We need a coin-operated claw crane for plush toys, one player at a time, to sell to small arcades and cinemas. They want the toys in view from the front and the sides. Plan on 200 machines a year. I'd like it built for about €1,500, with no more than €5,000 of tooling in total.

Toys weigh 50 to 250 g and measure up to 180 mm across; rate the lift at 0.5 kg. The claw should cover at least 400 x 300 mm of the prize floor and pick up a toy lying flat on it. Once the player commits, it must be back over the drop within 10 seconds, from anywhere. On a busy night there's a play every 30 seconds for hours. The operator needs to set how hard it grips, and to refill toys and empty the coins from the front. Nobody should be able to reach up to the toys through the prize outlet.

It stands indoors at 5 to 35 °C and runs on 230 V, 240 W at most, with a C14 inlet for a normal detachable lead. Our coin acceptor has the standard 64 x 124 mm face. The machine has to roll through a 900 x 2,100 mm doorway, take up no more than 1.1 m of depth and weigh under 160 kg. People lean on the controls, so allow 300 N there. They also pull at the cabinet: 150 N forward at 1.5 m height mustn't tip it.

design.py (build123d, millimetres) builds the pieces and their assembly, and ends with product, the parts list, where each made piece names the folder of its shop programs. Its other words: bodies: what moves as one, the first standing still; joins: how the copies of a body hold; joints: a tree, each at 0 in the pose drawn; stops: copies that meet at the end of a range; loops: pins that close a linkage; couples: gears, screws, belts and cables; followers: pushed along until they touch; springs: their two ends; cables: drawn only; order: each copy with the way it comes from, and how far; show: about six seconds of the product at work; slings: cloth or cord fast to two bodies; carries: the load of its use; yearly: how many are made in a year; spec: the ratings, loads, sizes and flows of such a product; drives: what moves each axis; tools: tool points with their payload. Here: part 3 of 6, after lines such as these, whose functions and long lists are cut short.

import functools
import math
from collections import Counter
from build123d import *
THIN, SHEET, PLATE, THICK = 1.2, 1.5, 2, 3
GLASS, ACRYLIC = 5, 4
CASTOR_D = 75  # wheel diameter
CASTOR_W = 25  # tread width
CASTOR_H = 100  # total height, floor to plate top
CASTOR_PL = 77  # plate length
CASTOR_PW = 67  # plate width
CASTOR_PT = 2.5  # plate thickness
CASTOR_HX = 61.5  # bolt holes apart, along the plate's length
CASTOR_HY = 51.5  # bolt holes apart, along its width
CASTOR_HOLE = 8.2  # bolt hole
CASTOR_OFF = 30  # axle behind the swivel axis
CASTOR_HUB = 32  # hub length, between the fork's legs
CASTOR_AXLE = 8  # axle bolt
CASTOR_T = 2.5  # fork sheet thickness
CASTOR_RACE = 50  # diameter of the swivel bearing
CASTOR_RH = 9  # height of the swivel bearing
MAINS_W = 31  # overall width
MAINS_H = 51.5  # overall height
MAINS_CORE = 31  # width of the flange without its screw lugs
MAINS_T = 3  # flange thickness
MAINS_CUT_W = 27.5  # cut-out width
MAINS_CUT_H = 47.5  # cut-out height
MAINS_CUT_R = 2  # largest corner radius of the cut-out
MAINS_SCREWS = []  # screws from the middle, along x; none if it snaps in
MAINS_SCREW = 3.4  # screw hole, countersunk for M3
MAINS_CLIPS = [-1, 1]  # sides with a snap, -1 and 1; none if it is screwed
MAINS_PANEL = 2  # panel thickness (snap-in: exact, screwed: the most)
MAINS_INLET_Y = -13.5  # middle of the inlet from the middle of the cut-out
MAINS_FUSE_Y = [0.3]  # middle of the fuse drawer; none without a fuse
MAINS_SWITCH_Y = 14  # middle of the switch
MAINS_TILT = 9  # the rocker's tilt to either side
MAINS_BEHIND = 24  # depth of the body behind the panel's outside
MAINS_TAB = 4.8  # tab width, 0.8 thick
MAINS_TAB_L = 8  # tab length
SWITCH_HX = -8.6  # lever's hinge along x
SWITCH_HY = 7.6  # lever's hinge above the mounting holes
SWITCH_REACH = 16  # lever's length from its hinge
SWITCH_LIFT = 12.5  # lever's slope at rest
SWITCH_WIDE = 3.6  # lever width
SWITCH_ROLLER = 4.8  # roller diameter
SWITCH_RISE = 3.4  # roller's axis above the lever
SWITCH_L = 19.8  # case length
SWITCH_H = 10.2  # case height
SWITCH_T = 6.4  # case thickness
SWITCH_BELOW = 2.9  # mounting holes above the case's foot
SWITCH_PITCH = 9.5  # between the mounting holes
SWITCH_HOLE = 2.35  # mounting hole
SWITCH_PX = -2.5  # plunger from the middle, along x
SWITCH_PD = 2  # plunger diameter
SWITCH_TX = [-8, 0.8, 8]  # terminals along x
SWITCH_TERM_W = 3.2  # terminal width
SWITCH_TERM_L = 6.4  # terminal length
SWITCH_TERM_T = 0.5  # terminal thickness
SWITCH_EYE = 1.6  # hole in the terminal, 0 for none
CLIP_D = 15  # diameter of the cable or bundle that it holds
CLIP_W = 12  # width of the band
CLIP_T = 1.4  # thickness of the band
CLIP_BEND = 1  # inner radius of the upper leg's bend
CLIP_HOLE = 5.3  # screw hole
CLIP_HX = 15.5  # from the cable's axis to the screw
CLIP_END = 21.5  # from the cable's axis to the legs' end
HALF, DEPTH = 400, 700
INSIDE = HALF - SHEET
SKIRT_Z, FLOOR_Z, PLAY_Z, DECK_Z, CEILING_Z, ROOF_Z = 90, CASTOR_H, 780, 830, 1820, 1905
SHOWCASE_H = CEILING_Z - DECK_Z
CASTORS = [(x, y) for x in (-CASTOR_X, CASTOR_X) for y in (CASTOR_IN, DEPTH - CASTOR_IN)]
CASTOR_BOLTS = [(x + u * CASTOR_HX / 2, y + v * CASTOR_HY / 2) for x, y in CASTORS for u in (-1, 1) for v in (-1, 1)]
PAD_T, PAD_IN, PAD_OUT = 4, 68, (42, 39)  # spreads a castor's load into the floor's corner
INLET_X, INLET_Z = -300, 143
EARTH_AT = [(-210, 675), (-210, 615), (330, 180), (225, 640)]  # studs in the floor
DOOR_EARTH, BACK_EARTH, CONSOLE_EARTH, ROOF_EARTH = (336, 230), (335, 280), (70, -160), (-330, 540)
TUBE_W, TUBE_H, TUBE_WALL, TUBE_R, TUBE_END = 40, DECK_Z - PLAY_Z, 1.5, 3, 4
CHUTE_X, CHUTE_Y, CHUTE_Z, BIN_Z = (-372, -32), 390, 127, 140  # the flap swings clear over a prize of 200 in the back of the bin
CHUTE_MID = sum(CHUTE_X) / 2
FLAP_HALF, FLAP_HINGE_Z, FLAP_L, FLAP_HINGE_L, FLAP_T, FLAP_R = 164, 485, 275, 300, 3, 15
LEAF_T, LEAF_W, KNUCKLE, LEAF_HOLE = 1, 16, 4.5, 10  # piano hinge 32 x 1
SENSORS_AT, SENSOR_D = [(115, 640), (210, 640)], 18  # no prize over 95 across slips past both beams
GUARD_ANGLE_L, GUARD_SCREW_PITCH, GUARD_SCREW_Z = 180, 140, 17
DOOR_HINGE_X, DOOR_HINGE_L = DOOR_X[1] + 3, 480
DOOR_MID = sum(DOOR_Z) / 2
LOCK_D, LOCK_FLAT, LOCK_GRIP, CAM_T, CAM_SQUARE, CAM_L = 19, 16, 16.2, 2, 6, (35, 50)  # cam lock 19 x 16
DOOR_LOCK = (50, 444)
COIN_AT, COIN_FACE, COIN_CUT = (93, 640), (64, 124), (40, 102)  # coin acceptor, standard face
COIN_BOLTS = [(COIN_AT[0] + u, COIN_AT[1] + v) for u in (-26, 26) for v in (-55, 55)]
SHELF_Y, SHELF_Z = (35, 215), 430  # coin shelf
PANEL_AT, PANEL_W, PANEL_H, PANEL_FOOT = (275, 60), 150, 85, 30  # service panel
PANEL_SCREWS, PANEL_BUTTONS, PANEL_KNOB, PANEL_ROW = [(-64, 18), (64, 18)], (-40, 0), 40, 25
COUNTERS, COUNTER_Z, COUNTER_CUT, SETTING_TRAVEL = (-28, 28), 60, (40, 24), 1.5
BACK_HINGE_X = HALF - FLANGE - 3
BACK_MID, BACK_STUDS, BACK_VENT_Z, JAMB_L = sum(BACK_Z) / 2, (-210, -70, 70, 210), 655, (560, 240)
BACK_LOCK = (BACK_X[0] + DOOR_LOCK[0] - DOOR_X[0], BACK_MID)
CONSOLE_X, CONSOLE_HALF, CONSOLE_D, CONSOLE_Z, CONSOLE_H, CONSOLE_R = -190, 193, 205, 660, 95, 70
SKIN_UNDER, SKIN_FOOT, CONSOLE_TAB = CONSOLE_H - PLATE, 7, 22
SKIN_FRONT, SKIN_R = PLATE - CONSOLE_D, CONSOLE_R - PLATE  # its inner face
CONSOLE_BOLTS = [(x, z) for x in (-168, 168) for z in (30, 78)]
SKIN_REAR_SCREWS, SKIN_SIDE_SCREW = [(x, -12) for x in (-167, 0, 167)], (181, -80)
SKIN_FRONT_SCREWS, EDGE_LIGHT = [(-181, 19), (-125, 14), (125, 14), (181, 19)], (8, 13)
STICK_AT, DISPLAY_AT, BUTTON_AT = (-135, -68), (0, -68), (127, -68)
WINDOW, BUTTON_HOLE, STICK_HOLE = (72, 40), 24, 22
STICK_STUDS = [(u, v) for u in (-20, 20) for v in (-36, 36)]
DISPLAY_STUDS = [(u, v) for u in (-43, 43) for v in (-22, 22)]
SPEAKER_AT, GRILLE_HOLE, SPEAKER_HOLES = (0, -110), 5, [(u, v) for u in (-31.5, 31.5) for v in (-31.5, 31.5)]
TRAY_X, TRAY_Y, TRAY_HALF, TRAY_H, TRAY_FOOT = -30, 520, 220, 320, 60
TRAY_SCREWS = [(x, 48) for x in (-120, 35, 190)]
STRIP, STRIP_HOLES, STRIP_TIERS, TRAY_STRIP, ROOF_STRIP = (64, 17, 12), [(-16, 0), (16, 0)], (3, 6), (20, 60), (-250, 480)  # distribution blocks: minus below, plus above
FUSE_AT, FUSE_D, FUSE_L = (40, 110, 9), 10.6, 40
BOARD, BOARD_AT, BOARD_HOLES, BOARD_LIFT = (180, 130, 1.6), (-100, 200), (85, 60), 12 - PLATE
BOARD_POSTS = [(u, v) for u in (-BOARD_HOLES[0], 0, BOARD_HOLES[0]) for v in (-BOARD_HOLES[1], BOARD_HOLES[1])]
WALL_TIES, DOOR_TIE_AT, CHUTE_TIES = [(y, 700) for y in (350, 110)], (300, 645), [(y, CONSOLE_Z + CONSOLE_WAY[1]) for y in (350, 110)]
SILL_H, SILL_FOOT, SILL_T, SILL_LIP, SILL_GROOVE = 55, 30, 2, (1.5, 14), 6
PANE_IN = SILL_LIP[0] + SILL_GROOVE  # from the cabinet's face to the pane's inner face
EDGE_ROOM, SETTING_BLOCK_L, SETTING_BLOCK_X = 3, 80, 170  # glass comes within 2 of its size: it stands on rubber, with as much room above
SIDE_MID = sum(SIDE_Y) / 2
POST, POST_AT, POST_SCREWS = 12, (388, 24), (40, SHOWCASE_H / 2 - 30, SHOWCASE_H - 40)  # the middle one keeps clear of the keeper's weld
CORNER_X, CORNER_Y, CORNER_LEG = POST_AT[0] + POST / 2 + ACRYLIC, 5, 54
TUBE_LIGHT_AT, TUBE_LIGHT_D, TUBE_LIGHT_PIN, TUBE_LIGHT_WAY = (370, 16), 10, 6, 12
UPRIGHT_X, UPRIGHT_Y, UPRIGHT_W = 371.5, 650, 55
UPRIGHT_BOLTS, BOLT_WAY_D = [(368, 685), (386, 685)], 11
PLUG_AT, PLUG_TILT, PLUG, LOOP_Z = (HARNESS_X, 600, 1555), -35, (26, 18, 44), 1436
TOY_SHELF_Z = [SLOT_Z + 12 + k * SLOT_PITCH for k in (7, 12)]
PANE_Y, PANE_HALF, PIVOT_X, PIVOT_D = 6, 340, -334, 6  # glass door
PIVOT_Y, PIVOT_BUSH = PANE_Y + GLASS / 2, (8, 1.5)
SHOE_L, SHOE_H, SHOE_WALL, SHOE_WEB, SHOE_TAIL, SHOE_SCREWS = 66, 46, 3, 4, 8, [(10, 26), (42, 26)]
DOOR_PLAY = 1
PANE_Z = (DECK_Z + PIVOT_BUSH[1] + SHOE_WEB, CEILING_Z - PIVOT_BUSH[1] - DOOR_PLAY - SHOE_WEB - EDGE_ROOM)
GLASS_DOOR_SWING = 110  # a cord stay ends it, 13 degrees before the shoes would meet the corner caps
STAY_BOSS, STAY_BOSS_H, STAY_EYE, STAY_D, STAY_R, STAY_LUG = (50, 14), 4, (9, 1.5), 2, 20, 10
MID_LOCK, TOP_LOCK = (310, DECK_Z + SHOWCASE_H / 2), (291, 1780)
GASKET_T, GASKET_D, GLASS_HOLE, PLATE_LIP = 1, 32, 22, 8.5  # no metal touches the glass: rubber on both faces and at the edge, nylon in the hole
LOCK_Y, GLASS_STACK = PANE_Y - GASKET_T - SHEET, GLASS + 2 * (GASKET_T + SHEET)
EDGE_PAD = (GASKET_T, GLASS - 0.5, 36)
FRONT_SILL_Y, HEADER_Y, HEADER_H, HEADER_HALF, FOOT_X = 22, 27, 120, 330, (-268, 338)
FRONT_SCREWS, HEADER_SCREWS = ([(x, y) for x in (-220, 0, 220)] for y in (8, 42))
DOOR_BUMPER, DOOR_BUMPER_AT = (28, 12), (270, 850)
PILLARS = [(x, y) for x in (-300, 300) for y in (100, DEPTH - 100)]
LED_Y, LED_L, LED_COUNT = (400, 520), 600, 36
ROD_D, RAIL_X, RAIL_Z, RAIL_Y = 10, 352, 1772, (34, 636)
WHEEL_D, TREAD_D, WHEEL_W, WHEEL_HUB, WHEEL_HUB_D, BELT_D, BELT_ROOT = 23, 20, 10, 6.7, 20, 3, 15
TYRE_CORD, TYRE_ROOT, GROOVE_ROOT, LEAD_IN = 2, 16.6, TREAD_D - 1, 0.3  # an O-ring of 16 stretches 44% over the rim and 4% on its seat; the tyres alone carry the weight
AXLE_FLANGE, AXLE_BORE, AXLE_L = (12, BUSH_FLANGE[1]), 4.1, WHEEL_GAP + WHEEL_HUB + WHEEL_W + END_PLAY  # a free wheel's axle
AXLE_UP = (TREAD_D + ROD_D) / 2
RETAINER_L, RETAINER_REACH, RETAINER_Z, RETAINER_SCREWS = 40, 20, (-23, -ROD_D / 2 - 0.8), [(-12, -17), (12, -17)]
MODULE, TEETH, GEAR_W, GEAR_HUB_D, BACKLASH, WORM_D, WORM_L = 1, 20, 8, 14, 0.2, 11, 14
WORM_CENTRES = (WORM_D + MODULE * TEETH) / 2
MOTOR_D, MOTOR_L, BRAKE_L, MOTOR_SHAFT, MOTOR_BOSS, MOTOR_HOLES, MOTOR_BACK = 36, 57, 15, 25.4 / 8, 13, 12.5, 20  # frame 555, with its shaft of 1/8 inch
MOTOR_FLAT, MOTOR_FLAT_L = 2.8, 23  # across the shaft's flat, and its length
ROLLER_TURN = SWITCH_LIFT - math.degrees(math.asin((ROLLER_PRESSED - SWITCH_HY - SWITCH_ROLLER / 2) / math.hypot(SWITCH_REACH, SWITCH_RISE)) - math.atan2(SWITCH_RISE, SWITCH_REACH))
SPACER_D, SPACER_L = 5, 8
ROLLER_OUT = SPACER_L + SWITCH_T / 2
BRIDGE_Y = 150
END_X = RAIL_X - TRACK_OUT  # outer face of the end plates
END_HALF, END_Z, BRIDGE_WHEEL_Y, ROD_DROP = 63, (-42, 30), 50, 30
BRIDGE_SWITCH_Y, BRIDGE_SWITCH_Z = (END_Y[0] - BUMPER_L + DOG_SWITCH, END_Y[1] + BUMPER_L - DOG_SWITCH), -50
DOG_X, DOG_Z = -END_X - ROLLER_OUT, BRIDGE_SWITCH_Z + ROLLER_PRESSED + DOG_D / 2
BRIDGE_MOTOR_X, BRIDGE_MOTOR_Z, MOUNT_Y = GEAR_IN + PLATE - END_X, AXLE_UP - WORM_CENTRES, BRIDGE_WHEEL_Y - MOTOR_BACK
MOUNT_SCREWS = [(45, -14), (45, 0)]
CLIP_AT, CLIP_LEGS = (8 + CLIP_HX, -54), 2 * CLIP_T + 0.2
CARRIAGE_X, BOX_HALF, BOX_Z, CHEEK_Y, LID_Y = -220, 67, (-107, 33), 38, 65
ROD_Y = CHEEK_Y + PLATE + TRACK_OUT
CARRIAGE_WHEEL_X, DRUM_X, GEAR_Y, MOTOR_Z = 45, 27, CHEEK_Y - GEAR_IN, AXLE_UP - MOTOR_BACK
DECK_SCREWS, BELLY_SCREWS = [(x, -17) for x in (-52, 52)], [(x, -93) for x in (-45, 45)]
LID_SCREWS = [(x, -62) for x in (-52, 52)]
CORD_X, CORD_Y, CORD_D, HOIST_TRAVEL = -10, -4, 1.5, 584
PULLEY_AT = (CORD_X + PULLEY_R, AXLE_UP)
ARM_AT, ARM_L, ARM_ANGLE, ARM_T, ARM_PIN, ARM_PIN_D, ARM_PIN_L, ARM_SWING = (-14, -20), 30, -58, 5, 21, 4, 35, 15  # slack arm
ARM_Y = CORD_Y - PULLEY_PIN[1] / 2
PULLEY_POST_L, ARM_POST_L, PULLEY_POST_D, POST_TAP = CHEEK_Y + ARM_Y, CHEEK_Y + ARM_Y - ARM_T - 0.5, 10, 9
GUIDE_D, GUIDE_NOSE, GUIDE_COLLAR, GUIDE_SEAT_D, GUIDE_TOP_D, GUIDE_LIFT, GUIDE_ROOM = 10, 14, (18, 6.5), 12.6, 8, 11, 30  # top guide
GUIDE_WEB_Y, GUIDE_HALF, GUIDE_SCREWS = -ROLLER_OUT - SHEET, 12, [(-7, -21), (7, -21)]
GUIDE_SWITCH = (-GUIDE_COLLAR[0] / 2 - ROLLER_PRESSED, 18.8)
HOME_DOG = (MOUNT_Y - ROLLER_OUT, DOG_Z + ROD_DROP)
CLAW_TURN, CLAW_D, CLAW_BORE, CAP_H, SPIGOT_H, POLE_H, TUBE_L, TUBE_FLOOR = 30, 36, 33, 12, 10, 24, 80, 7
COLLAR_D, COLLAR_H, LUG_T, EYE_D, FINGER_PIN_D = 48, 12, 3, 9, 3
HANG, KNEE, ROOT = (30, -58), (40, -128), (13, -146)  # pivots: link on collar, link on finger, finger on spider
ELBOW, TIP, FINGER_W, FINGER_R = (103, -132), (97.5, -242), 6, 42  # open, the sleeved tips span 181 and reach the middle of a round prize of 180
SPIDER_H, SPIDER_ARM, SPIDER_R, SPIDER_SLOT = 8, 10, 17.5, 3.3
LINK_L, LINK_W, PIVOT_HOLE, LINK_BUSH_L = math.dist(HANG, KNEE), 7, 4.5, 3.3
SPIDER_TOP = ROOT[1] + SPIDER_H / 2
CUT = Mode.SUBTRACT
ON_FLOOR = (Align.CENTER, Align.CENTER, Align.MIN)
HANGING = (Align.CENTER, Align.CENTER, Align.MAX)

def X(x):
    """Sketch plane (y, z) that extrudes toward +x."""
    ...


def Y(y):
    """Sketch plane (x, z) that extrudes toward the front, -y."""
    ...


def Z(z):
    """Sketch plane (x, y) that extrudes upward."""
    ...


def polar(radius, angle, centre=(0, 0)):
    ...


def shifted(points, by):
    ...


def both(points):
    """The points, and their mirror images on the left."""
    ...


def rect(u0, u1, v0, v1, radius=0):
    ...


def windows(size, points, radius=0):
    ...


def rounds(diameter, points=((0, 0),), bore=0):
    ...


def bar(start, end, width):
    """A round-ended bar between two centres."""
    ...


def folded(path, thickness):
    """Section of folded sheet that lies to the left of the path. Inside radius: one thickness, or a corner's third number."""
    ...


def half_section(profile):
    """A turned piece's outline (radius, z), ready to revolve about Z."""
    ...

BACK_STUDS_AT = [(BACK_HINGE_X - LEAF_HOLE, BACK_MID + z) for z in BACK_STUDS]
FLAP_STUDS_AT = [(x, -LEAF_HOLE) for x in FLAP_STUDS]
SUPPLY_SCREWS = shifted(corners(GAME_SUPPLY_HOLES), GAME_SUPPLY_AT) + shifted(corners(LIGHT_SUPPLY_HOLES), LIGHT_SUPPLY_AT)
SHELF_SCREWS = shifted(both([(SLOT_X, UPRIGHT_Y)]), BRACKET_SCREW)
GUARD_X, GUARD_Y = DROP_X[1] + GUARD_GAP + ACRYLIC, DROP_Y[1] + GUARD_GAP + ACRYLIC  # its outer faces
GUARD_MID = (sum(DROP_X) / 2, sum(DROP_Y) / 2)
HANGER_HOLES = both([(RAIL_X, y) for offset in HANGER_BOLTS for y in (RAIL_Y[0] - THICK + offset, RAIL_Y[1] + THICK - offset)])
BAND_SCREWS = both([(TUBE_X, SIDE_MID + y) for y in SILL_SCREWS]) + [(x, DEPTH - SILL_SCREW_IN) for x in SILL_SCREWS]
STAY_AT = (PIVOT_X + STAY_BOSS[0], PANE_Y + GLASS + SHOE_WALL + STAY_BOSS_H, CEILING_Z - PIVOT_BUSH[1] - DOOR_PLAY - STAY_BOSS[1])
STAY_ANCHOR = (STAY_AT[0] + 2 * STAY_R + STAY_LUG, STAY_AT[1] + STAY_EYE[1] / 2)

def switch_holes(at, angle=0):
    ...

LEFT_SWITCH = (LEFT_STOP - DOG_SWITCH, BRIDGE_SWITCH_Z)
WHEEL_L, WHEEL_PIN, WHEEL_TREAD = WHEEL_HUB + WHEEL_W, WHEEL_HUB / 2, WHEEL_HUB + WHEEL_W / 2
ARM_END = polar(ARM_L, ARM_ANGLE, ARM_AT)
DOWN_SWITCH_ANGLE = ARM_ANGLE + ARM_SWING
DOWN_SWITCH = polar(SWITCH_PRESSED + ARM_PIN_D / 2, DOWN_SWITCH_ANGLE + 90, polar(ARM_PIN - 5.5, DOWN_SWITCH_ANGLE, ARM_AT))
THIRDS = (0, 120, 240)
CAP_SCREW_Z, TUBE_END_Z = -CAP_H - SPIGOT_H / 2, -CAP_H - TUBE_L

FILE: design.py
STICK_PIVOT, STICK_BALL, STICK_TILT = -10, 45, 10


def make_joystick_base():
    with BuildPart() as base:
        extrude(windows((54, 84), [(0, 0)], 4), -3)
        extrude(windows((54, 60), [(0, 0)], 3), -42)
        extrude(rounds(3.4, STICK_STUDS), -3, mode=CUT)
        extrude(rounds(5, STICK_STUDS), -1, mode=CUT)
        with Locations((0, 0, STICK_PIVOT)):
            Sphere(8.1, mode=CUT)
            Cone(4.6, 4.6 + 12 * math.tan(math.radians(STICK_TILT)), 12, align=ON_FLOOR, mode=CUT)
    return base.part


def make_joystick_lever():
    with BuildPart() as lever:
        with Locations((0, 0, STICK_PIVOT)):
            Sphere(8)
            Cylinder(4.5, STICK_BALL - 18 - STICK_PIVOT, align=ON_FLOOR)
            Cylinder(3, STICK_BALL - 8 - STICK_PIVOT, align=ON_FLOOR)
    return lever.part


def make_joystick_ball():
    with BuildPart() as ball:
        Sphere(19)
        extrude(Z(-18) * rounds(20), -2, mode=CUT)
        extrude(Z(-18) * rounds(6), 13, mode=CUT)
    return ball.part


def make_display():
    with BuildPart() as display:
        extrude(windows((96, 54), [(0, 0)], 2), -3)
        extrude(windows((76, 46), [(0, 0)]), -14)
        extrude(windows((WINDOW[0] - 0.6, WINDOW[1] - 0.6), [(0, 0)], 1), PLATE)
        extrude(rounds(3.4, DISPLAY_STUDS), -3, mode=CUT)
        extrude(rounds(5, DISPLAY_STUDS), -1, mode=CUT)
    return display.part


BUTTON_TRAVEL = 3


def make_button_housing():
    with BuildPart() as housing:
        revolve(half_section([(0, -48), (9, -48), (9, -30), (BUTTON_HOLE / 2, -30), (BUTTON_HOLE / 2, 0), (31, 0), (31, 4), (27, 10), (23, 10), (23, 9), (24.1, 9), (24.1, 2.5), (0, 2.5)]), Axis.Z)
    return housing.part


def make_button_dome():
    with BuildPart() as dome:
        revolve(half_section([(0, 2.5 + BUTTON_TRAVEL), (24, 2.5 + BUTTON_TRAVEL), (24, 9), (22.9, 9), (22.9, 17, 6), (0, 19)]), Axis.Z)
    return dome.part


def make_console_light():
    """Flexible LED strip along both cheeks and under the skin's front edge."""
    front, (thick, wide) = SKIN_FRONT, EDGE_LIGHT
    with BuildPart() as light:
        for x in (-CONSOLE_HALF - thick, CONSOLE_HALF):
            extrude(X(x) * folded([(0, SKIN_UNDER), (front, SKIN_UNDER, SKIN_R - wide), (front, -1)], wide), thick)
        extrude(X(-CONSOLE_HALF - thick) * rect(front - 5, front, -1, SKIN_FOOT - 0.5), 2 * (CONSOLE_HALF + thick))
    return light.part


def make_block(x, y, z):
    """Panes and light bars."""
    with BuildPart() as block:
        Box(x, y, z, align=ON_FLOOR)
    return block.part


def make_ceiling_light():
    with BuildPart() as light:
        Box(LED_L, 10, 3, align=HANGING)
        extrude(Z(-3) * windows((5, 5), [((k + 0.5) * LED_L / LED_COUNT - LED_L / 2, 0) for k in range(LED_COUNT)]), -1)
    return light.part


def make_tube_light():
    """Let down through the ceiling; its pin finds the hole in the deck rail."""
    pin = TUBE_LIGHT_PIN / 2
    with BuildPart() as light:
        revolve(half_section([(0, -5), (pin - 1.5, -5), (pin, -3), (pin, 0), (TUBE_LIGHT_D / 2, 0), (TUBE_LIGHT_D / 2, SHOWCASE_H + 5), (0, SHOWCASE_H + 5)]), Axis.Z)
    return light.part


def make_glass_door():
    with BuildPart() as door:
        extrude(Y(GLASS) * rect(-PANE_HALF, PANE_HALF, *PANE_Z, 1), GLASS)
        extrude(Y(GLASS) * rounds(GLASS_HOLE, [MID_LOCK, TOP_LOCK]), GLASS, mode=CUT)
    return door.part


def make_pivot_shoe(upper):
    with BuildPart() as shoe:
        extrude(rect(-SHOE_TAIL, SHOE_L - SHOE_TAIL, -GLASS / 2 - SHOE_WALL, GLASS / 2 + SHOE_WALL), SHOE_H)
        extrude(Z(SHOE_WEB) * rect(-SHOE_L, SHOE_L, -GLASS / 2, GLASS / 2), SHOE_H, mode=CUT)
        extrude(rounds(PIVOT_D - 0.1), -9)
        chamfer(shoe.edges().sort_by(Axis.Z)[0], 1)
        extrude(Y(GLASS) * rounds(5, SHOE_SCREWS), GLASS, both=True, mode=CUT)
        if upper:
            extrude(Y(GLASS / 2 + SHOE_WALL) * rounds(STAY_EYE[0], [STAY_BOSS]), -STAY_BOSS_H)
            extrude(Y(GLASS / 2) * rounds(4, [STAY_BOSS]), -SHOE_WALL - STAY_BOSS_H, mode=CUT)
            mirror(about=Plane.XY, mode=Mode.REPLACE)
    return shoe.part


def stay_length():
    """From eye to eye, with the door wide open."""
    eye = Vector(STAY_BOSS[0], STAY_ANCHOR[1] - PIVOT_Y).rotate(Axis.Z, -GLASS_DOOR_SWING) + Vector(PIVOT_X, PIVOT_Y, STAY_AT[2])
    return (eye - Vector(*STAY_ANCHOR, CEILING_Z)).length


def make_door_stay():
    """A cord, hanging slack from its flat eye on the shoe and its angled eye under the ceiling."""
    (eye, thick), rise, span = STAY_EYE, CEILING_Z - STAY_AT[2], 2 * STAY_R
    drop = (stay_length() - math.pi * STAY_R - STAY_LUG - rise) / 2
    with BuildPart() as stay:
        extrude(Y(thick) * rounds(eye), thick)
        revolve(Z(-drop) * rounds(STAY_D, [(0, thick / 2)]), Axis((STAY_R, 0, -drop), (0, -1, 0)), 180)
        for x, top in ((0, -4), (span, rise - thick)):
            extrude(Z(top) * rounds(STAY_D, [(x, thick / 2)]), -drop - top)
            extrude(Z(top) * rounds(2 * STAY_D, [(x, thick / 2)]), -8)  # swaged sleeve
        extrude(Z(rise) * bar((span, thick / 2), (span + STAY_LUG, thick / 2), eye), -thick)
        extrude(Y(thick) * rounds(4.3), thick, mode=CUT)
        extrude(Z(rise) * rounds(4.3, [(span + STAY_LUG, thick / 2)]), -thick, mode=CUT)
    return stay.part


def make_motor(brake=0):
    """Its face lies on z = 0."""
    with BuildPart() as motor:
        Cylinder(MOTOR_D / 2, MOTOR_L, align=HANGING)
        if brake:
            Cylinder(MOTOR_D / 2 - 2, MOTOR_L + brake, align=HANGING)
            extrude(Z(-MOTOR_L - brake) * windows((0.5, 3), both([(4, 0)])), -5)  # the brake's tags
        Cylinder(MOTOR_BOSS / 2, 3, align=ON_FLOOR)
        extrude(Z(-MOTOR_L - brake) * windows((0.5, 3), both([(12, 0)])), -5)  # tags
        extrude(rounds(3, both([(MOTOR_HOLES, 0)])), -6, mode=CUT)
        extrude(Z(3) * rounds(MOTOR_SHAFT + 0.06), -10, mode=CUT)
        extrude(Z(-7) * rounds(26.6), 14 - MOTOR_L, mode=CUT)
    return motor.part


def make_motor_rotor():
    tip = MOTOR_BACK + WORM_L / 2
    with BuildPart() as rotor:
        extrude(Z(-7.2) * rounds(26), 14.4 - MOTOR_L)
        extrude(Z(-8) * rounds(MOTOR_SHAFT), 8 + tip)
        extrude(Z(tip) * rect(-MOTOR_SHAFT, MOTOR_SHAFT / 2 - MOTOR_FLAT, -MOTOR_SHAFT, MOTOR_SHAFT), -MOTOR_FLAT_L, mode=CUT)
    return rotor.part


def make_tyre():
    """As stretched on its seat."""
    with BuildPart() as tyre, Locations((0, 0, WHEEL_TREAD)):
        Torus((TYRE_ROOT + TYRE_CORD) / 2 - 0.05, TYRE_CORD / 2)
    return tyre.part


def make_belt():
    radius = (BELT_ROOT + BELT_D) / 2
    with BuildPart() as belt:
        for side in (-1, 1):
            revolve(Pos(side * BRIDGE_WHEEL_Y, 0, 0) * (X(0) * rounds(BELT_D, [(-side * radius, 0)])), Axis((side * BRIDGE_WHEEL_Y, 0, 0), (0, 0, 1)), 180)
        extrude(X(0) * rounds(BELT_D, both([(radius, 0)])), BRIDGE_WHEEL_Y, both=True)
    return belt.part


TORSION_R, TORSION_WIRE, TORSION_L = 6.2, 0.7, 5


def torsion_legs():
    """Root and tip of each leg, in the arm's frame: one bears on the dowel, one under the motor deck."""
    up = MOTOR_Z - ARM_AT[1] - TORSION_WIRE / 2
    to_deck = Vector(-20, up).rotate(Axis.Z, -ARM_ANGLE)
    return [(polar(TORSION_R, -76), (ARM_PIN + 3, 0.3 - ARM_PIN_D / 2)), (polar(TORSION_R, 215 - ARM_ANGLE), (to_deck.X, to_deck.Y))]


def make_torsion_spring():
    with BuildPart() as spring:
        extrude(rounds(2 * TORSION_R + TORSION_WIRE, bore=2 * TORSION_R - TORSION_WIRE), TORSION_L)
        for z, leg in zip((0, TORSION_L - TORSION_WIRE), torsion_legs()):
            extrude(Z(z) * bar(*leg, TORSION_WIRE - 0.02), TORSION_WIRE)
    return spring.part


SLEEVE_TURN = math.degrees(math.atan2(ELBOW[1] - TIP[1], ELBOW[0] - TIP[0]))


def make_finger_sleeve():
    """Along x from the finger's tip."""
    with BuildPart() as sleeve:
        extrude(X(-2) * rect(-1, FINGER_W + 1, -LUG_T / 2 - 1, LUG_T / 2 + 1, 1.5), 40)
        extrude(X(0) * rect(0.15, FINGER_W - 0.15, 0.15 - LUG_T / 2, LUG_T / 2 - 0.15), 40, mode=CUT)
    return sleeve.part


@functools.cache
def make_toy():
    with BuildPart() as toy:
        for radius, spots in ((54, [(0, 0, 42)]), (52, [(0, -4, 122)]), (19, [(-38, 0, 166), (38, 0, 166)]), (21, [(-32, -44, 16), (32, -44, 16)]), (17, [(-50, -20, 68), (50, -20, 68)]), (18, [(0, -46, 112)])):
            with Locations(*spots):
                Sphere(radius)
        Box(200, 200, 50, align=HANGING, mode=CUT)
    return toy.part


# ---------------------------------------------------------------- units from the catalogue


def make_castor_plate():
    with BuildPart() as plate:
        with Locations((0, 0, -CASTOR_PT / 2)):
            Box(CASTOR_PL, CASTOR_PW, CASTOR_PT)
        fillet(plate.edges().filter_by(Axis.Z), 2.5 * CASTOR_PT)
        with GridLocations(CASTOR_HX, CASTOR_HY, 2, 2):
            Hole(CASTOR_HOLE / 2)
        with Locations((0, 0, -CASTOR_PT)):  # upper ball race
            Cone(0.36 * CASTOR_RACE, 0.46 * CASTOR_RACE, 0.45 * CASTOR_RH, rotation=(180, 0, 0), align=(Align.CENTER, Align.CENTER, Align.MIN))
        floor = CASTOR_PT + CASTOR_RH + CASTOR_T
        with Locations((0, 0, -floor / 2 - 0.2)):  # king pin, riveted under the fork
            Cylinder(CASTOR_AXLE / 2 + 1, floor + 0.4 - CASTOR_PT)
        with Locations((0, 0, -floor - 0.2)):
            Cone(0.8 * CASTOR_AXLE + 1, 0.6 * CASTOR_AXLE, 0.3 * CASTOR_AXLE, rotation=(180, 0, 0), align=(Align.CENTER, Align.CENTER, Align.MIN))
        Cylinder(0.8 * CASTOR_AXLE, CASTOR_PT, mode=Mode.SUBTRACT)  # the pin's head lies sunk in the plate
    return plate.part


def make_castor_fork():
    top, axle = -CASTOR_PT - CASTOR_RH, CASTOR_D / 2 - CASTOR_H
    with BuildPart() as fork:
        with BuildSketch(Plane.YZ):  # bent sheet: a crown and two legs
            with Locations((0, top - CASTOR_H)):
                RectangleRounded(CASTOR_HUB + 2 * CASTOR_T, 2 * CASTOR_H, 2.5 * CASTOR_T)
                RectangleRounded(CASTOR_HUB, 2 * CASTOR_H - 2 * CASTOR_T, 1.5 * CASTOR_T, mode=Mode.SUBTRACT)
        extrude(amount=2 * CASTOR_D, both=True)
        with BuildSketch(Plane.XZ):  # outline from the side
            with Locations((-CASTOR_OFF, axle)):
                Circle(1.3 * CASTOR_AXLE)
            with Locations((0, top - CASTOR_RH / 2)):
                Rectangle(CASTOR_RACE, CASTOR_RH)
            with Locations((-CASTOR_OFF - 0.2 * CASTOR_D, axle + 0.49 * CASTOR_D + 6)):
                Circle(5)
            make_hull()
        extrude(amount=CASTOR_D, both=True, mode=Mode.INTERSECT)
        with Locations((-CASTOR_RACE / 2 - CASTOR_D, 0, top)):  # the crown is open above the pedal
            Box(2 * CASTOR_D, CASTOR_HUB, 6 * CASTOR_T, mode=Mode.SUBTRACT)
        with Locations((0, 0, top)):  # lower ball race
            Cone(CASTOR_RACE / 2, 0.46 * CASTOR_RACE, 0.5 * CASTOR_RH, align=(Align.CENTER, Align.CENTER, Align.MIN))
        with Locations((0, 0, top)):
            Cylinder(CASTOR_AXLE / 2 + 1.1, 3 * CASTOR_RH, mode=Mode.SUBTRACT)
        with Locations(Location((-CASTOR_OFF, 0, axle), (90, 0, 0))):
            Cylinder(CASTOR_AXLE / 2, CASTOR_HUB + 2 * CASTOR_T + 1.6 * CASTOR_AXLE)
        for side in (-1, 1):  # bolt head and nut
            with BuildSketch(Plane((-CASTOR_OFF, side * (CASTOR_HUB / 2 + CASTOR_T), axle), (1, 0, 0), (0, side, 0))):
                RegularPolygon(0.8 * CASTOR_AXLE, 6, major_radius=False)
            extrude(amount=0.65 * CASTOR_AXLE)
        with Locations(Location((-CASTOR_OFF - 0.2 * CASTOR_D, 0, axle + 0.49 * CASTOR_D + 6), (90, 0, 0))):
            Cylinder(2.5, CASTOR_HUB + 2 * CASTOR_T + 2)  # the pedal's rivet
    return fork.part


def make_castor_wheel():
    with BuildPart() as wheel:
        with Locations(Location((-CASTOR_OFF, 0, CASTOR_D / 2 - CASTOR_H), (90, 0, 0))):
            Cylinder(CASTOR_D / 2, CASTOR_W)
        fillet(wheel.edges().filter_by(GeomType.CIRCLE), 0.16 * CASTOR_W)
        for side in (-1, 1):
            with Locations(Location((-CASTOR_OFF, side * CASTOR_W / 2, CASTOR_D / 2 - CASTOR_H), (90, 0, 0))):
                Cylinder(0.38 * CASTOR_D, 0.06 * CASTOR_W, mode=Mode.SUBTRACT)  # the rim lies in from the tread
                Cylinder(0.33 * CASTOR_D, 0.6 * CASTOR_W, mode=Mode.SUBTRACT)
        with Locations(Location((-CASTOR_OFF, 0, CASTOR_D / 2 - CASTOR_H), (90, 0, 0))):
            Cylinder(0.9 * CASTOR_AXLE + 2, CASTOR_HUB - 0.4)
            Cylinder(CASTOR_AXLE / 2 + 0.1, 2 * CASTOR_HUB, mode=Mode.SUBTRACT)
    return wheel.part

def make_castor_pedal():
    x, z = -CASTOR_OFF - 0.2 * CASTOR_D, 0.99 * CASTOR_D - CASTOR_H + 6  # its rivet in the fork
    tip = -CASTOR_OFF - CASTOR_D / 2 - 22.7
    with BuildPart() as pedal:
        with BuildSketch(Plane.XZ):
            with Locations((x, z)):
                Circle(4)
            with Locations((x - 0.18 * CASTOR_D, z - 2)):
                Circle(1.3)
            make_hull()
        extrude(amount=CASTOR_HUB / 2 - 0.4, both=True)
        with BuildSketch(Plane.XZ):  # tread plate for the foot
            with Locations((x - 0.18 * CASTOR_D, z - 2), (tip, z - 0.1 * CASTOR_D)):
                Circle(1.3)
            make_hull()
        extrude(amount=CASTOR_HUB / 2 - 0.4, both=True)
        with Locations(Location((x, 0, z), (90, 0, 0))):
            Cylinder(2.6, 2 * CASTOR_HUB, mode=Mode.SUBTRACT)
    return pedal.part


def make_clip_band():
    r, b = CLIP_D / 2 + CLIP_T / 2, CLIP_BEND + CLIP_T / 2  # to the middle of the band: the loop, the upper leg's bend
    zl, zu = r + CLIP_T / 2, 1.5 * CLIP_T + 0.2
    fall = math.asin((zl - zu - b) / (r + b))
    xb = (r + b) * math.cos(fall)
    deg = math.degrees(fall)
    with BuildPart() as band:
        with BuildLine(Plane.XZ) as path:
            Line((CLIP_END, CLIP_T / 2), (0, CLIP_T / 2))
            CenterArc((0, zl), r, -90, -270 - deg)
            CenterArc((xb, zu + b), b, 180 - deg, 90 + deg)
            Line((xb, zu), (CLIP_END, zu))
        with BuildSketch(Plane(origin=(CLIP_END, 0, CLIP_T / 2), x_dir=(0, 1, 0), z_dir=(-1, 0, 0))):
            Rectangle(CLIP_W, CLIP_T)
        sweep(path=path.line)
        with Locations((CLIP_HX, 0)):
            Cylinder(CLIP_HOLE / 2, 10, mode=Mode.SUBTRACT)
        fillet(band.edges().filter_by(Axis.Z).group_by(Axis.X)[-1], 0.4 * CLIP_W)  # the legs' rounded ends
    return band.part


def make_mains_inlet():
    floor = MAINS_T - 16.5  # the pins stand on it
    with BuildPart() as inlet:
        with BuildSketch():
            RectangleRounded(MAINS_CORE, MAINS_H, 2)
            for x in MAINS_SCREWS:
                with Locations((x, 0)):
                    Circle(MAINS_W / 2 - abs(x))
            make_hull()
        extrude(amount=MAINS_T)
        with BuildSketch():
            RectangleRounded(MAINS_CUT_W - 0.4, MAINS_CUT_H - 0.4, MAINS_CUT_R + 0.3)
        extrude(amount=-MAINS_BEHIND)
        with BuildSketch(Plane.XY.offset(MAINS_T)):
            with Locations((0, MAINS_INLET_Y)):
                Polygon((-12.3, -8.3), (12.3, -8.3), (12.3, 3.3), (7.3, 8.3), (-7.3, 8.3), (-12.3, 3.3), align=None)
        extrude(amount=-16.5, mode=Mode.SUBTRACT)
        with Locations((-7, MAINS_INLET_Y - 2, floor - 0.5), (7, MAINS_INLET_Y - 2, floor - 0.5), (0, MAINS_INLET_Y + 2, floor - 0.5)):
            Box(2, 4, 15.5, align=(Align.CENTER, Align.CENTER, Align.MIN))
        with Locations((-7, MAINS_INLET_Y - 2, -MAINS_BEHIND), (7, MAINS_INLET_Y - 2, -MAINS_BEHIND), (0, MAINS_INLET_Y + 2, -MAINS_BEHIND), *[(x, MAINS_SWITCH_Y + y, -MAINS_BEHIND) for x in (-4, 4) for y in (-3.5, 3.5)]):
            Box(0.8, MAINS_TAB, 2 * MAINS_TAB_L)
        with Locations((0, MAINS_SWITCH_Y, MAINS_T)):
            Box(19.2, 13, 18, mode=Mode.SUBTRACT)  # the rocker's well
        for x in MAINS_SCREWS:
            with Locations((x, 0, MAINS_T)):
                CounterSinkHole(MAINS_SCREW / 2, 3.2)
        for side in MAINS_CLIPS:  # snaps that spring out behind the panel
            with BuildSketch(Plane.XZ):
                Polygon((side * (MAINS_CUT_W / 2 - 0.5), -MAINS_PANEL - 0.1), (side * (MAINS_CUT_W / 2 + 1), -MAINS_PANEL - 0.1), (side * (MAINS_CUT_W / 2 - 0.5), -MAINS_PANEL - 7), align=None)
            extrude(amount=4, both=True)
        for y in MAINS_FUSE_Y:
            with BuildSketch(Plane.XY.offset(MAINS_T)):
                with Locations((0, y)):
                    Rectangle(24, 8)
                    Rectangle(23, 7, mode=Mode.SUBTRACT)
                with Locations((0, y - 3)):
                    Rectangle(7, 2)  # notch to pull the drawer out
            extrude(amount=-1.5, mode=Mode.SUBTRACT)
    return inlet.part


def make_mains_rocker():
    with BuildPart() as rocker:
        with BuildSketch(Plane.XZ):
            Polygon((-8.8, 3.2), (0, 1.8), (8.8, 3.2), (8.2, -3), (-8.2, -3), align=None)
        extrude(amount=6.3, both=True)
    return rocker.part.moved(Location((0, MAINS_SWITCH_Y, MAINS_T - 1), (0, -MAINS_TILT, 0)))


def make_switch_case():
    top = SWITCH_H - SWITCH_BELOW
    with BuildPart() as case:
        with Locations((0, top - SWITCH_H / 2, SWITCH_T / 2)):
            Box(SWITCH_L, SWITCH_H, SWITCH_T)
        chamfer(case.edges().filter_by(Axis.Z), 0.4)
        with Locations((-SWITCH_PITCH / 2, 0, SWITCH_T / 2), (SWITCH_PITCH / 2, 0, SWITCH_T / 2)):
            Cylinder(SWITCH_HOLE / 2, SWITCH_T, mode=Mode.SUBTRACT)
        with Locations((SWITCH_PX, top - 1.4, SWITCH_T / 2)):
            Box(SWITCH_PD + 0.9, 2.8, SWITCH_PD + 0.1, mode=Mode.SUBTRACT)  # the plunger's guide
        with Locations((SWITCH_HX, SWITCH_HY, SWITCH_T / 2)):
            Cylinder(0.65, SWITCH_WIDE + 0.2, mode=Mode.SUBTRACT)  # groove for the lever's hinge
        with BuildSketch(Plane.XY.offset(SWITCH_T - 1.2)):
            with Locations((0, top - SWITCH_H / 2)):
                Rectangle(SWITCH_L, SWITCH_H)
                Rectangle(SWITCH_L - 0.4, SWITCH_H - 0.4, mode=Mode.SUBTRACT)
        extrude(amount=0.15, mode=Mode.SUBTRACT)  # joint of case and cover
    return case.part


def make_switch_lever(roller=True):
    under = (SWITCH_PX - SWITCH_HX) * math.tan(math.radians(SWITCH_LIFT)) + SWITCH_HY  # the lever's height over the plunger
    foot = SWITCH_H - SWITCH_BELOW - 1
    with BuildPart() as lever:
        with Locations(Location((SWITCH_HX, SWITCH_HY, SWITCH_T / 2), (0, 0, SWITCH_LIFT))):
            Cylinder(0.6, SWITCH_WIDE)  # rolled end, the hinge
            with Locations((SWITCH_REACH / 2, 0, 0)):
                Box(SWITCH_REACH, 0.3, SWITCH_WIDE)
            if roller:
                with Locations((SWITCH_REACH, SWITCH_RISE / 2 + 0.3, SWITCH_WIDE / 2 - 0.15), (SWITCH_REACH, SWITCH_RISE / 2 + 0.3, 0.15 - SWITCH_WIDE / 2)):
                    Box(2, SWITCH_RISE + 0.9, 0.3)  # ears
                with Locations((SWITCH_REACH, SWITCH_RISE, 0)):
                    Cylinder(SWITCH_ROLLER / 2, SWITCH_WIDE - 0.6)
                    Cylinder(0.6, SWITCH_WIDE + 0.4)
        with Locations(Location((SWITCH_PX, (under - 0.1 + foot) / 2, SWITCH_T / 2), (90, 0, 0))):
            Cylinder(SWITCH_PD / 2, under - 0.1 - foot)  # the plunger, which follows the lever
    return lever.part


def make_switch_terminals():
    with BuildPart() as tabs:
        with Locations(*[(x, -SWITCH_BELOW - SWITCH_TERM_L / 2, SWITCH_T / 2) for x in SWITCH_TX]):
            Box(SWITCH_TERM_T, SWITCH_TERM_L, SWITCH_TERM_W)
        if SWITCH_EYE:
            with Locations(*[Location((x, -SWITCH_BELOW - SWITCH_TERM_L + 2.2, SWITCH_T / 2), (0, 90, 0)) for x in SWITCH_TX]):
                Cylinder(SWITCH_EYE / 2, 2, mode=Mode.SUBTRACT)
    return tabs.part


# ---------------------------------------------------------------- places
UP, DOWN, FRONT, REAR, LEFT, RIGHT = (0, 0, 1), (0, 0, -1), (0, -1, 0), (0, 1, 0), (-1, 0, 0), (1, 0, 0)
SIDES = (-1, 1)
FLIP = Rot(0, 180, 0)


def seat(at, way=UP, across=None):
    """A place whose z points that way; a screw's head stands on this side."""
    return Location(Plane(origin=at, z_dir=way, x_dir=across or (REAR if way[0] else RIGHT)))


def on_z(points, z, way=UP, frame=Location()):
    return [frame * seat((u, v, z), way) for u, v in points]


def on_y(points, y, way, frame=Location()):
    return [frame * seat((u, y, v), way) for u, v in points]


def on_x(points, x, way, frame=Location()):
    return [frame * seat((x, u, v), way) for u, v in points]


CONSOLE = Pos(CONSOLE_X, 0, CONSOLE_Z)
UNDER_SKIN = CONSOLE * Pos(0, 0, SKIN_UNDER)
STICK, DISPLAY, BUTTON = UNDER_SKIN * Pos(*STICK_AT), UNDER_SKIN * Pos(*DISPLAY_AT), UNDER_SKIN * Pos(*BUTTON_AT, PLATE)
STUDS = shifted(STICK_STUDS, STICK_AT) + shifted(DISPLAY_STUDS, DISPLAY_AT)
TRAY = Pos(TRAY_X, TRAY_Y, FLOOR_Z + PLATE)
TRAY_FACE = TRAY * seat((0, PLATE, 0), REAR, LEFT)
MAIN_BOARD = TRAY_FACE * Pos(*BOARD_AT, BOARD_LIFT)
PANEL = Pos(*PANEL_AT, SHELF_Z)
COIN = seat((COIN_AT[0], 0, COIN_AT[1]), FRONT)
DOOR_HINGE = Pos(DOOR_HINGE_X, SHEET + LEAF_T - KNUCKLE / 2, DOOR_MID)
BACK_HINGE = Pos(BACK_HINGE_X, DEPTH - SHEET - LEAF_T + KNUCKLE / 2, BACK_MID) * Rot(180, 0, 0)
FLAP_HINGE = seat((CHUTE_MID, SHEET + KNUCKLE / 2, FLAP_HINGE_Z), RIGHT, UP)
FLAP = Pos(CHUTE_MID, SHEET + LEAF_T, FLAP_HINGE_Z)
HINGE_STUDS = on_y(FLAP_STUDS_AT, -LEAF_T, REAR, FLAP) + on_y(BACK_STUDS_AT, DEPTH, FRONT)
# Service door, middle and top of the glass door, rear door
LOCKS = [seat((DOOR_LOCK[0], 0, DOOR_LOCK[1]), FRONT, LEFT), *on_y([MID_LOCK, TOP_LOCK], LOCK_Y, FRONT), seat((BACK_LOCK[0], DEPTH, BACK_LOCK[1]), REAR, LEFT)]
INLET = seat((INLET_X, DEPTH - SHEET, INLET_Z), REAR, LEFT)
# Earth studs in the floor (the first for the incoming earth alone), the service door, the rear door, the console and the ceiling: seat, sheet, and the turn of each ring
EARTHS = [*zip(on_z(EARTH_AT, FLOOR_Z + PLATE), 4 * [PLATE], [(180,), (180, 90), (180, 90), (20,)]), (*on_y([DOOR_EARTH], SHEET, REAR), SHEET, (90,)), (*on_y([BACK_EARTH], DEPTH - SHEET, FRONT), SHEET, (-90,)),
          (CONSOLE * Pos(*CONSOLE_EARTH, SHEET), SHEET, (60,)), (Pos(*ROOF_EARTH, CEILING_Z + PLATE), PLATE, (110,))]
EARTH_RINGS = [stud * Pos(0, 0, 0.8 * k) * Rot(0, 0, turn) for stud, sheet, turns in EARTHS for k, turn in enumerate(turns)]
SHOES = [Pos(PIVOT_X, PIVOT_Y, DECK_Z + PIVOT_BUSH[1]), Pos(PIVOT_X, PIVOT_Y, CEILING_Z - PIVOT_BUSH[1] - DOOR_PLAY)]
CORNERS = [Pos(side * CORNER_X, CORNER_Y, DECK_Z) for side in SIDES]
SIDE_CHANNELS = [Pos(side * HALF, SIDE_MID, DECK_Z) * Rot(0, 0, side * 90) for side in SIDES]
REAR_CHANNEL = Pos(0, DEPTH, DECK_Z) * Rot(0, 0, 180)
TO_CEILING = Pos(0, 0, SHOWCASE_H) * FLIP
PANES = [sill * Pos(0, PANE_IN - GLASS / 2, SILL_T + EDGE_ROOM) for sill in (*SIDE_CHANNELS, REAR_CHANNEL)]
UPRIGHTS = [Pos(side * UPRIGHT_X, UPRIGHT_Y, DECK_Z) for side in SIDES]
GUARD_ANGLES = [Pos(GUARD_MID[0], GUARD_Y, PLAY_Z), Pos(GUARD_X, GUARD_MID[1], PLAY_Z) * Rot(0, 0, -90)]
SENSORS = on_x(SENSORS_AT, CHUTE_X[1], RIGHT)
GANTRY_PLUG = Pos(*PLUG_AT) * Rot(PLUG_TILT, 0, 0)

BRIDGE = Pos(0, BRIDGE_Y, RAIL_Z)
CARRIAGE = BRIDGE * Pos(CARRIAGE_X, 0, -ROD_DROP)
GUIDE = CARRIAGE * Pos(CORD_X, CORD_Y, BOX_Z[0] + SHEET)
ARM = CARRIAGE * seat((ARM_AT[0], ARM_Y, ARM_AT[1]), FRONT) * Rot(0, 0, ARM_ANGLE)
TORSION = ARM * Pos(0, 0, ARM_T + 4)
RETAINERS = [BRIDGE * Rot(0, 0, turn) * Pos(END_X, 0) for turn in (180, 0)]
CLAW = GUIDE * Pos(0, 0, -SHEET - GUIDE_NOSE) * Rot(0, 0, CLAW_TURN)
FINGERS = [CLAW * Rot(0, 0, angle) * Rot(90, 0, 0) for angle in THIRDS]
LINKS = [finger * Pos(*HANG) * Rot(0, 0, math.degrees(math.atan2(KNEE[1] - HANG[1], KNEE[0] - HANG[0]))) for finger in FINGERS]
LINK_EYES = [link * Pos(x, 0) for link in LINKS for x in (0, LINK_L)]
# Bridge, carriage and hoist: z along the shaft, x toward the worm, y along the motor
SHAFTS = [BRIDGE * seat((0, BRIDGE_WHEEL_Y, AXLE_UP), RIGHT, DOWN), *on_y([(-CARRIAGE_WHEEL_X, AXLE_UP), (DRUM_X, AXLE_UP)], 0, FRONT, CARRIAGE)]
GEARS = [shaft * Pos(0, 0, z) for shaft, z in zip(SHAFTS, (BRIDGE_MOTOR_X, -GEAR_Y, -GEAR_Y))]
WORMS = [gear * seat((WORM_CENTRES, 0, 0), REAR, LEFT) for gear in GEARS]
ARMATURES = [worm * Pos(0, 0, -MOTOR_BACK) for worm in WORMS]
MOTORS = [armature * Rot(0, 0, turn) for armature, turn in zip(ARMATURES, (0, 90, 90))]
# Where an axle leaves a plate's outer face, z outward
DRIVEN_HUBS = [shaft * (Location() if side > 0 else FLIP) * Pos(0, 0, half) for shaft, half in zip(SHAFTS, (END_X, CHEEK_Y + PLATE, CHEEK_Y + PLATE)) for side in SIDES]
IDLE_HUBS = [Pos(0, -2 * BRIDGE_WHEEL_Y, 0) * hub for hub in DRIVEN_HUBS[:2]] + [Pos(2 * CARRIAGE_WHEEL_X, 0, 0) * hub for hub in DRIVEN_HUBS[2:4]]
PULLEY_PINS = [*on_y([PULLEY_AT, ARM_END], ARM_Y, REAR, CARRIAGE), *on_y([ARM_AT], ARM_POST_L - CHEEK_Y, REAR, CARRIAGE)]
# Front, back, left and up. Each dog comes at its lever from the hinge's end; the front and left ones are on their rollers
SWITCH_SEATS = [*[BRIDGE * seat((-END_X, y, BRIDGE_SWITCH_Z), LEFT, FRONT) for y in BRIDGE_SWITCH_Y], BRIDGE * seat((LEFT_SWITCH[0], MOUNT_Y, LEFT_SWITCH[1]), FRONT),
                GUIDE * seat((GUIDE_SWITCH[0], -ROLLER_OUT, GUIDE_SWITCH[1]), REAR, UP)]
SWITCHES = [place * Pos(0, 0, SPACER_L) * (Pos(0, 0, SWITCH_T) * FLIP if over else Location()) for place, over in zip(SWITCH_SEATS, (True, False, True, True))]
LEVER_TURNS = (ROLLER_TURN, 0, ROLLER_TURN, 0)
LEVERS = [switch * Pos(SWITCH_HX, SWITCH_HY) * Rot(0, 0, -turn) * Pos(-SWITCH_HX, -SWITCH_HY) for switch, turn in zip(SWITCHES, LEVER_TURNS)]
SLACK_SWITCH = CARRIAGE * seat((DOWN_SWITCH[0], -CHEEK_Y, DOWN_SWITCH[1]), REAR) * Rot(0, 0, -DOWN_SWITCH_ANGLE)
DOGS = [*[seat((DOG_X, y, RAIL_Z + DOG_Z), toward) for y, toward in zip(RAIL_Y, (REAR, FRONT))], CARRIAGE * seat((-BOX_HALF, *HOME_DOG), LEFT)]
ROD_ENDS = both([(ROD_Y, -ROD_DROP)])
STRIPS = [TRAY_FACE * Pos(*TRAY_STRIP), Pos(*ROOF_STRIP, CEILING_Z + PLATE)]
DOOR_TIES = [*on_x(WALL_TIES, INSIDE, LEFT), seat((DOOR_TIE_AT[0], SHEET, DOOR_TIE_AT[1]), REAR, UP)]
# Screws through acrylic bear on nylon washers: guard, shelves, middle of the corner profiles
GUARD_SEATS = [s for angle in GUARD_ANGLES for s in on_y(both([(GUARD_SCREW_PITCH / 2, GUARD_SCREW_Z)]), -ACRYLIC, FRONT, angle)]
SHELF_SEATS = [s for z in TOY_SHELF_Z for s in on_z(SHELF_SCREWS, z + ACRYLIC)]
CORNER_SEATS = [seat((side * CORNER_X, POST_AT[1], DECK_Z + z), (side, 0, 0)) for side in SIDES for z in POST_SCREWS]
WASHER_T, CLIP_WASHER_T = 0.8, 1
CLIPS = [BRIDGE * seat((-END_X, *at), LEFT, inward) for at, inward in zip(both([CLIP_AT]), (REAR, FRONT))]
CLIP_SEATS = [clip * Pos(CLIP_HX, 0, CLIP_LEGS) for clip in CLIPS]


def on_cheeks(points, y):
    """On the carriage's front and back, facing outward."""
    return on_y(points, -y, FRONT, CARRIAGE) + on_y(points, y, REAR, CARRIAGE)


def raised(places, by):
    return [place * Pos(0, 0, by) for place in places]


def behind(places, by):
    """For the nuts of screws that bear at these places."""
    return [place * FLIP for place in raised(places, -by)]


# Screws: their standard, and where each head bears
SCREWS = {
    "Castor bolt": ("ISO4762 M8x16", on_z(CASTOR_BOLTS, FLOOR_Z - CASTOR_PT, DOWN)),
    "Tray screw": ("TAPPING 4.2x9.5", on_z(TRAY_SCREWS, PLATE, UP, TRAY)),
    "Supply screw": ("ISO7045 M3x4", on_z(SUPPLY_SCREWS, -PLATE, DOWN, TRAY_FACE)),
    "Board screw": ("ISO7045 M3x8", on_z(BOARD_POSTS, BOARD[2], UP, MAIN_BOARD)),
    "Service panel screw": ("TAPPING 4.2x9.5", on_z(PANEL_SCREWS, SHEET, UP, PANEL)),
    "Coin acceptor screw": ("ISO7380 M4x12", on_y(COIN_BOLTS, -3, FRONT)),
    "Console bolt": ("ISO7380 M5x10", on_y(CONSOLE_BOLTS, -SHEET, FRONT, CONSOLE)),
    "Skin screw": ("TAPPING 2.9x9.5", on_z(SKIN_REAR_SCREWS + both([SKIN_SIDE_SCREW]), CONSOLE_H, UP, CONSOLE) + on_y(SKIN_FRONT_SCREWS, -CONSOLE_D, FRONT, CONSOLE)),
    "Speaker screw": ("ISO7045 M3x8", on_z(shifted(SPEAKER_HOLES, SPEAKER_AT), 0, DOWN, CONSOLE)),
    "Guard screw": ("ISO7380 M4x12", raised(GUARD_SEATS, WASHER_T)),
    "Shelf screw": ("ISO7380 M4x12", raised(SHELF_SEATS, WASHER_T)),
    "Deck bolt": ("ISO4762 M6x16", on_z(both(UPRIGHT_BOLTS), DECK_Z - TUBE_WALL, DOWN)),
    "Ceiling bolt": ("ISO4762 M6x16", on_z(both([POST_AT, *UPRIGHT_BOLTS]), CEILING_Z + PLATE)),
    "Sill screw": ("TAPPING 4.2x9.5", on_z(BAND_SCREWS, DECK_Z + SILL_T)),
    "Band screw": ("TAPPING 4.2x9.5", on_z(BAND_SCREWS, CEILING_Z - SILL_T, DOWN)),
    "Front screw": ("TAPPING 2.9x9.5", on_z(FRONT_SCREWS, DECK_Z + SHEET) + on_z(HEADER_SCREWS, CEILING_Z - SHEET, DOWN)),
    "Corner screw": ("ISO7380 M4x16", [place * Pos(0, 0, under) for place, under in zip(CORNER_SEATS, 2 * (SHEET, WASHER_T, SHEET))]),
    "Cam screw, thread lock": ("ISO7380 M4x8", [lock * Pos(0, 0, -LOCK_GRIP - CAM_T) * FLIP for lock in LOCKS]),
    "Strip screw": ("ISO7045 M3x16", [s for strip in STRIPS for s in on_z(STRIP_HOLES, STRIP[2], UP, strip)]),
    "Clip screw": ("ISO7380 M5x16", raised(CLIP_SEATS, CLIP_WASHER_T)),
    "Stay screw, thread lock": ("ISO7380 M4x8", [seat(STAY_AT, REAR) * Pos(0, 0, STAY_EYE[1]), seat((*STAY_ANCHOR, CEILING_Z - STAY_EYE[1]), DOWN)]),
    "Pillar screw": ("ISO7380 M5x10", on_z(PILLARS, CEILING_Z, DOWN) + on_z(PILLARS, ROOF_Z)),
    "Hanger screw": ("ISO7380 M5x12", on_z(HANGER_HOLES, CEILING_Z + PLATE)),
    "Rail screw, thread lock": ("ISO7380 M5x16", on_y(both([(RAIL_X, RAIL_Z)]), RAIL_Y[0] - THICK, FRONT) + on_y(both([(RAIL_X, RAIL_Z)]), RAIL_Y[1] + THICK, REAR)),
    "Rod screw, thread lock": ("ISO7380 M5x16", on_x(ROD_ENDS, -END_X, LEFT, BRIDGE) + on_x(ROD_ENDS, END_X, RIGHT, BRIDGE)),
    "Mount screw, thread lock": ("ISO7380 M3x6", on_x(MOUNT_SCREWS, -END_X, LEFT, BRIDGE)),
    "Motor screw, thread lock": ("ISO7380 M3x6", [s for motor in MOTORS for s in on_z(both([(MOTOR_HOLES, 0)]), PLATE, UP, motor)]),
    "Switch screw, thread lock": ("ISO7045 M2x20", [s for place in SWITCH_SEATS for s in on_z(switch_holes((0, 0)), SPACER_L + SWITCH_T, UP, place)]),
    "Slack switch screw, thread lock": ("ISO7045 M2x12", on_z(switch_holes((0, 0)), SWITCH_T, UP, SLACK_SWITCH)),
    "Dog screw, thread lock": ("ISO7380 M4x12", behind(DOGS[:2], THICK) + behind(DOGS[2:], SHEET)),
    "Retainer screw, thread lock": ("ISO7380 M3x6", [s for retainer in RETAINERS for s in on_x(RETAINER_SCREWS, PLATE, RIGHT, retainer)]),
    "Wheel screw": ("ISO7380 M4x30", raised(IDLE_HUBS, AXLE_L + WASHER_T)),
    "Carriage screw, thread lock": ("ISO7380 M3x6", on_cheeks(DECK_SCREWS + BELLY_SCREWS, CHEEK_Y + PLATE)),
    "Lid screw": ("ISO7380 M3x6", on_cheeks(LID_SCREWS, LID_Y + PLATE)),
    "Post screw, thread lock": ("ISO7380 M4x8", on_y([PULLEY_AT, ARM_AT], -CHEEK_Y - PLATE, FRONT, CARRIAGE)),
    "Guide screw, thread lock": ("ISO7380 M3x6", on_z(GUIDE_SCREWS, -SHEET, DOWN, GUIDE)),
    "Cap screw, thread lock": ("ISO7380 M3x6", [CLAW * Rot(0, 0, angle) * seat((CLAW_D / 2, 0, CAP_SCREW_Z), RIGHT) for angle in THIRDS]),
    "Spider screw, thread lock": ("ISO7380 M5x16", on_z([(0, 0)], SPIDER_TOP - SPIDER_H, DOWN, CLAW)),
    "Link screw": ("ISO7045 M3x12", [eye * Pos(0, 0, LINK_BUSH_L / 2 + SHEET) for eye in LINK_EYES]),
}
# The other pieces that come in numbers
PLACES = {
    **{name: places for name, (standard, places) in SCREWS.items()},
    "Castor": [seat((x, y, FLOOR_Z), UP, RIGHT if x > 0 else LEFT) for x, y in CASTORS],
    "Castor pad": [Pos(x, y, FLOOR_Z + PLATE + PAD_T / 2) * Rot(180 * (y < DEPTH / 2), 180 * (x < 0), 0) * Pos(0, 0, -PAD_T / 2) for x, y in CASTORS],
    "Weld nut": on_z(CASTOR_BOLTS, FLOOR_Z + PLATE + PAD_T),
    "Acrylic washer": GUARD_SEATS + SHELF_SEATS + CORNER_SEATS[1::3],
    "Guard nut": behind(GUARD_SEATS, ACRYLIC + PLATE),
    "Shelf nut": behind(SHELF_SEATS, ACRYLIC + PLATE),
    "Clip washer": CLIP_SEATS,
    "Clip nut": behind(CLIP_SEATS, CLIP_LEGS + PLATE),
    "Hanger nut": on_z(HANGER_HOLES, CEILING_Z - THICK, DOWN),
    "Switch spacer": [s for place in SWITCH_SEATS for s in on_z(switch_holes((0, 0)), 0, UP, place)],
    "Switch nut": [s for place, sheet in zip((*SWITCH_SEATS, SLACK_SWITCH), (PLATE, PLATE, PLATE, SHEET, PLATE)) for s in on_z(switch_holes((0, 0)), -sheet, DOWN, place)],
    "Switch dog": DOGS,
    "Retaining plate": RETAINERS,
    "Retainer nut": [s for retainer in RETAINERS for s in on_x(RETAINER_SCREWS, -PLATE, LEFT, retainer)],
    "Stay nut": on_z([STAY_ANCHOR], CEILING_Z + PLATE),
    "Hinge stud": HINGE_STUDS,
    "Flap washer": raised(HINGE_STUDS[:4], LEAF_T + FLAP_T),
    "Hinge nut": raised(HINGE_STUDS[:4], LEAF_T + FLAP_T + WASHER_T) + raised(HINGE_STUDS[4:], SHEET + LEAF_T),
    "Setting block": [pane * Pos(side * SETTING_BLOCK_X, 0, -EDGE_ROOM) for pane in PANES for side in SIDES],
    "Light bush": on_z(both([TUBE_LIGHT_AT]), CEILING_Z + PLATE),
    "Strip nut": [s for strip in STRIPS for s in on_z(STRIP_HOLES, -PLATE, DOWN, strip)],
    "Mount nut": on_x(MOUNT_SCREWS, 2 * PLATE - END_X, RIGHT, BRIDGE),
    "Deck nut": behind(on_cheeks(DECK_SCREWS, CHEEK_Y), PLATE),
    "Belly nut": behind(on_cheeks(BELLY_SCREWS, CHEEK_Y), SHEET),
    "Lid nut": behind(on_cheeks(LID_SCREWS, CHEEK_Y), 0),
    "Guide nut": on_z(GUIDE_SCREWS, SHEET, UP, GUIDE),
    "Console nut": on_y(shifted(CONSOLE_BOLTS, (CONSOLE_X, CONSOLE_Z)), SHEET, REAR),
    "Upright nut": on_z(both(UPRIGHT_BOLTS), DECK_Z + SHEET) + on_z(both(UPRIGHT_BOLTS), CEILING_Z - SHEET, DOWN),
    "Board standoff": on_z(shifted(BOARD_POSTS, BOARD_AT), -PLATE, UP, TRAY_FACE),
    "Coin acceptor nut": on_y(COIN_BOLTS, SHEET, REAR),
    "Lock nut": [lock * Pos(0, 0, -thickness) * FLIP for lock, thickness in zip(LOCKS, (SHEET, GLASS_STACK, GLASS_STACK, SHEET))],
    "Lock gasket": raised(LOCKS[1:3], -SHEET - GASKET_T) + behind(LOCKS[1:3], SHEET + GASKET_T + GLASS),
    "Lock sleeve": raised(LOCKS[1:3], -SHEET - GASKET_T - GLASS),
    "Lock washer": behind(LOCKS[1:3], GLASS_STACK - SHEET),
    "Edge pad": [Pos(PANE_HALF + GASKET_T / 2, PANE_Y + GLASS - EDGE_PAD[1] / 2, z - EDGE_PAD[2] / 2) for x, z in (MID_LOCK, TOP_LOCK)],
    "Skin stud": on_z(STUDS, 0, DOWN, UNDER_SKIN),
    "Stud nut": on_z(STUDS, -3, DOWN, UNDER_SKIN),
    "Speaker nut": on_z(shifted(SPEAKER_HOLES, SPEAKER_AT), SHEET + 2, UP, CONSOLE),
    "Prize sensor": SENSORS,
    "Sensor nut": SENSORS + behind(SENSORS, THIN),
    "Setting switch": on_y([(x, PANEL_ROW) for x in PANEL_BUTTONS], 0, FRONT, PANEL),
    "Control nut": on_y([(x, PANEL_ROW) for x in (*PANEL_BUTTONS, PANEL_KNOB)], 0, FRONT, PANEL),
    "Counter": on_y([(x, COUNTER_Z) for x in COUNTERS], 0, FRONT, PANEL),
    "Shoe screw": [shoe * seat((x, GLASS / 2 + 4, way * z), REAR) for shoe, way in zip(SHOES, (1, -1)) for x, z in SHOE_SCREWS],
    "Pivot bush": [seat((PIVOT_X, PIVOT_Y, DECK_Z)), seat((PIVOT_X, PIVOT_Y, CEILING_Z), DOWN)],
    "Door bumper": on_y([DOOR_BUMPER_AT], FRONT_SILL_Y, FRONT),
    "Earth terminal": EARTH_RINGS,
    "Earth stud": [stud * Pos(0, 0, -sheet) for stud, sheet, turns in EARTHS],
    "Earth nut": [stud * Pos(0, 0, 0.8 * len(turns)) for stud, sheet, turns in EARTHS],
    "Distribution block": STRIPS,
    "Small cable tie": DOOR_TIES,
    "Large cable tie": on_x(CHUTE_TIES, CHUTE_X[1], RIGHT) + [TRAY_FACE * Pos(FUSE_AT[0], FUSE_AT[1] + FUSE_L / 4) * Rot(0, 0, 90)],
    "Cable clip": CLIPS,
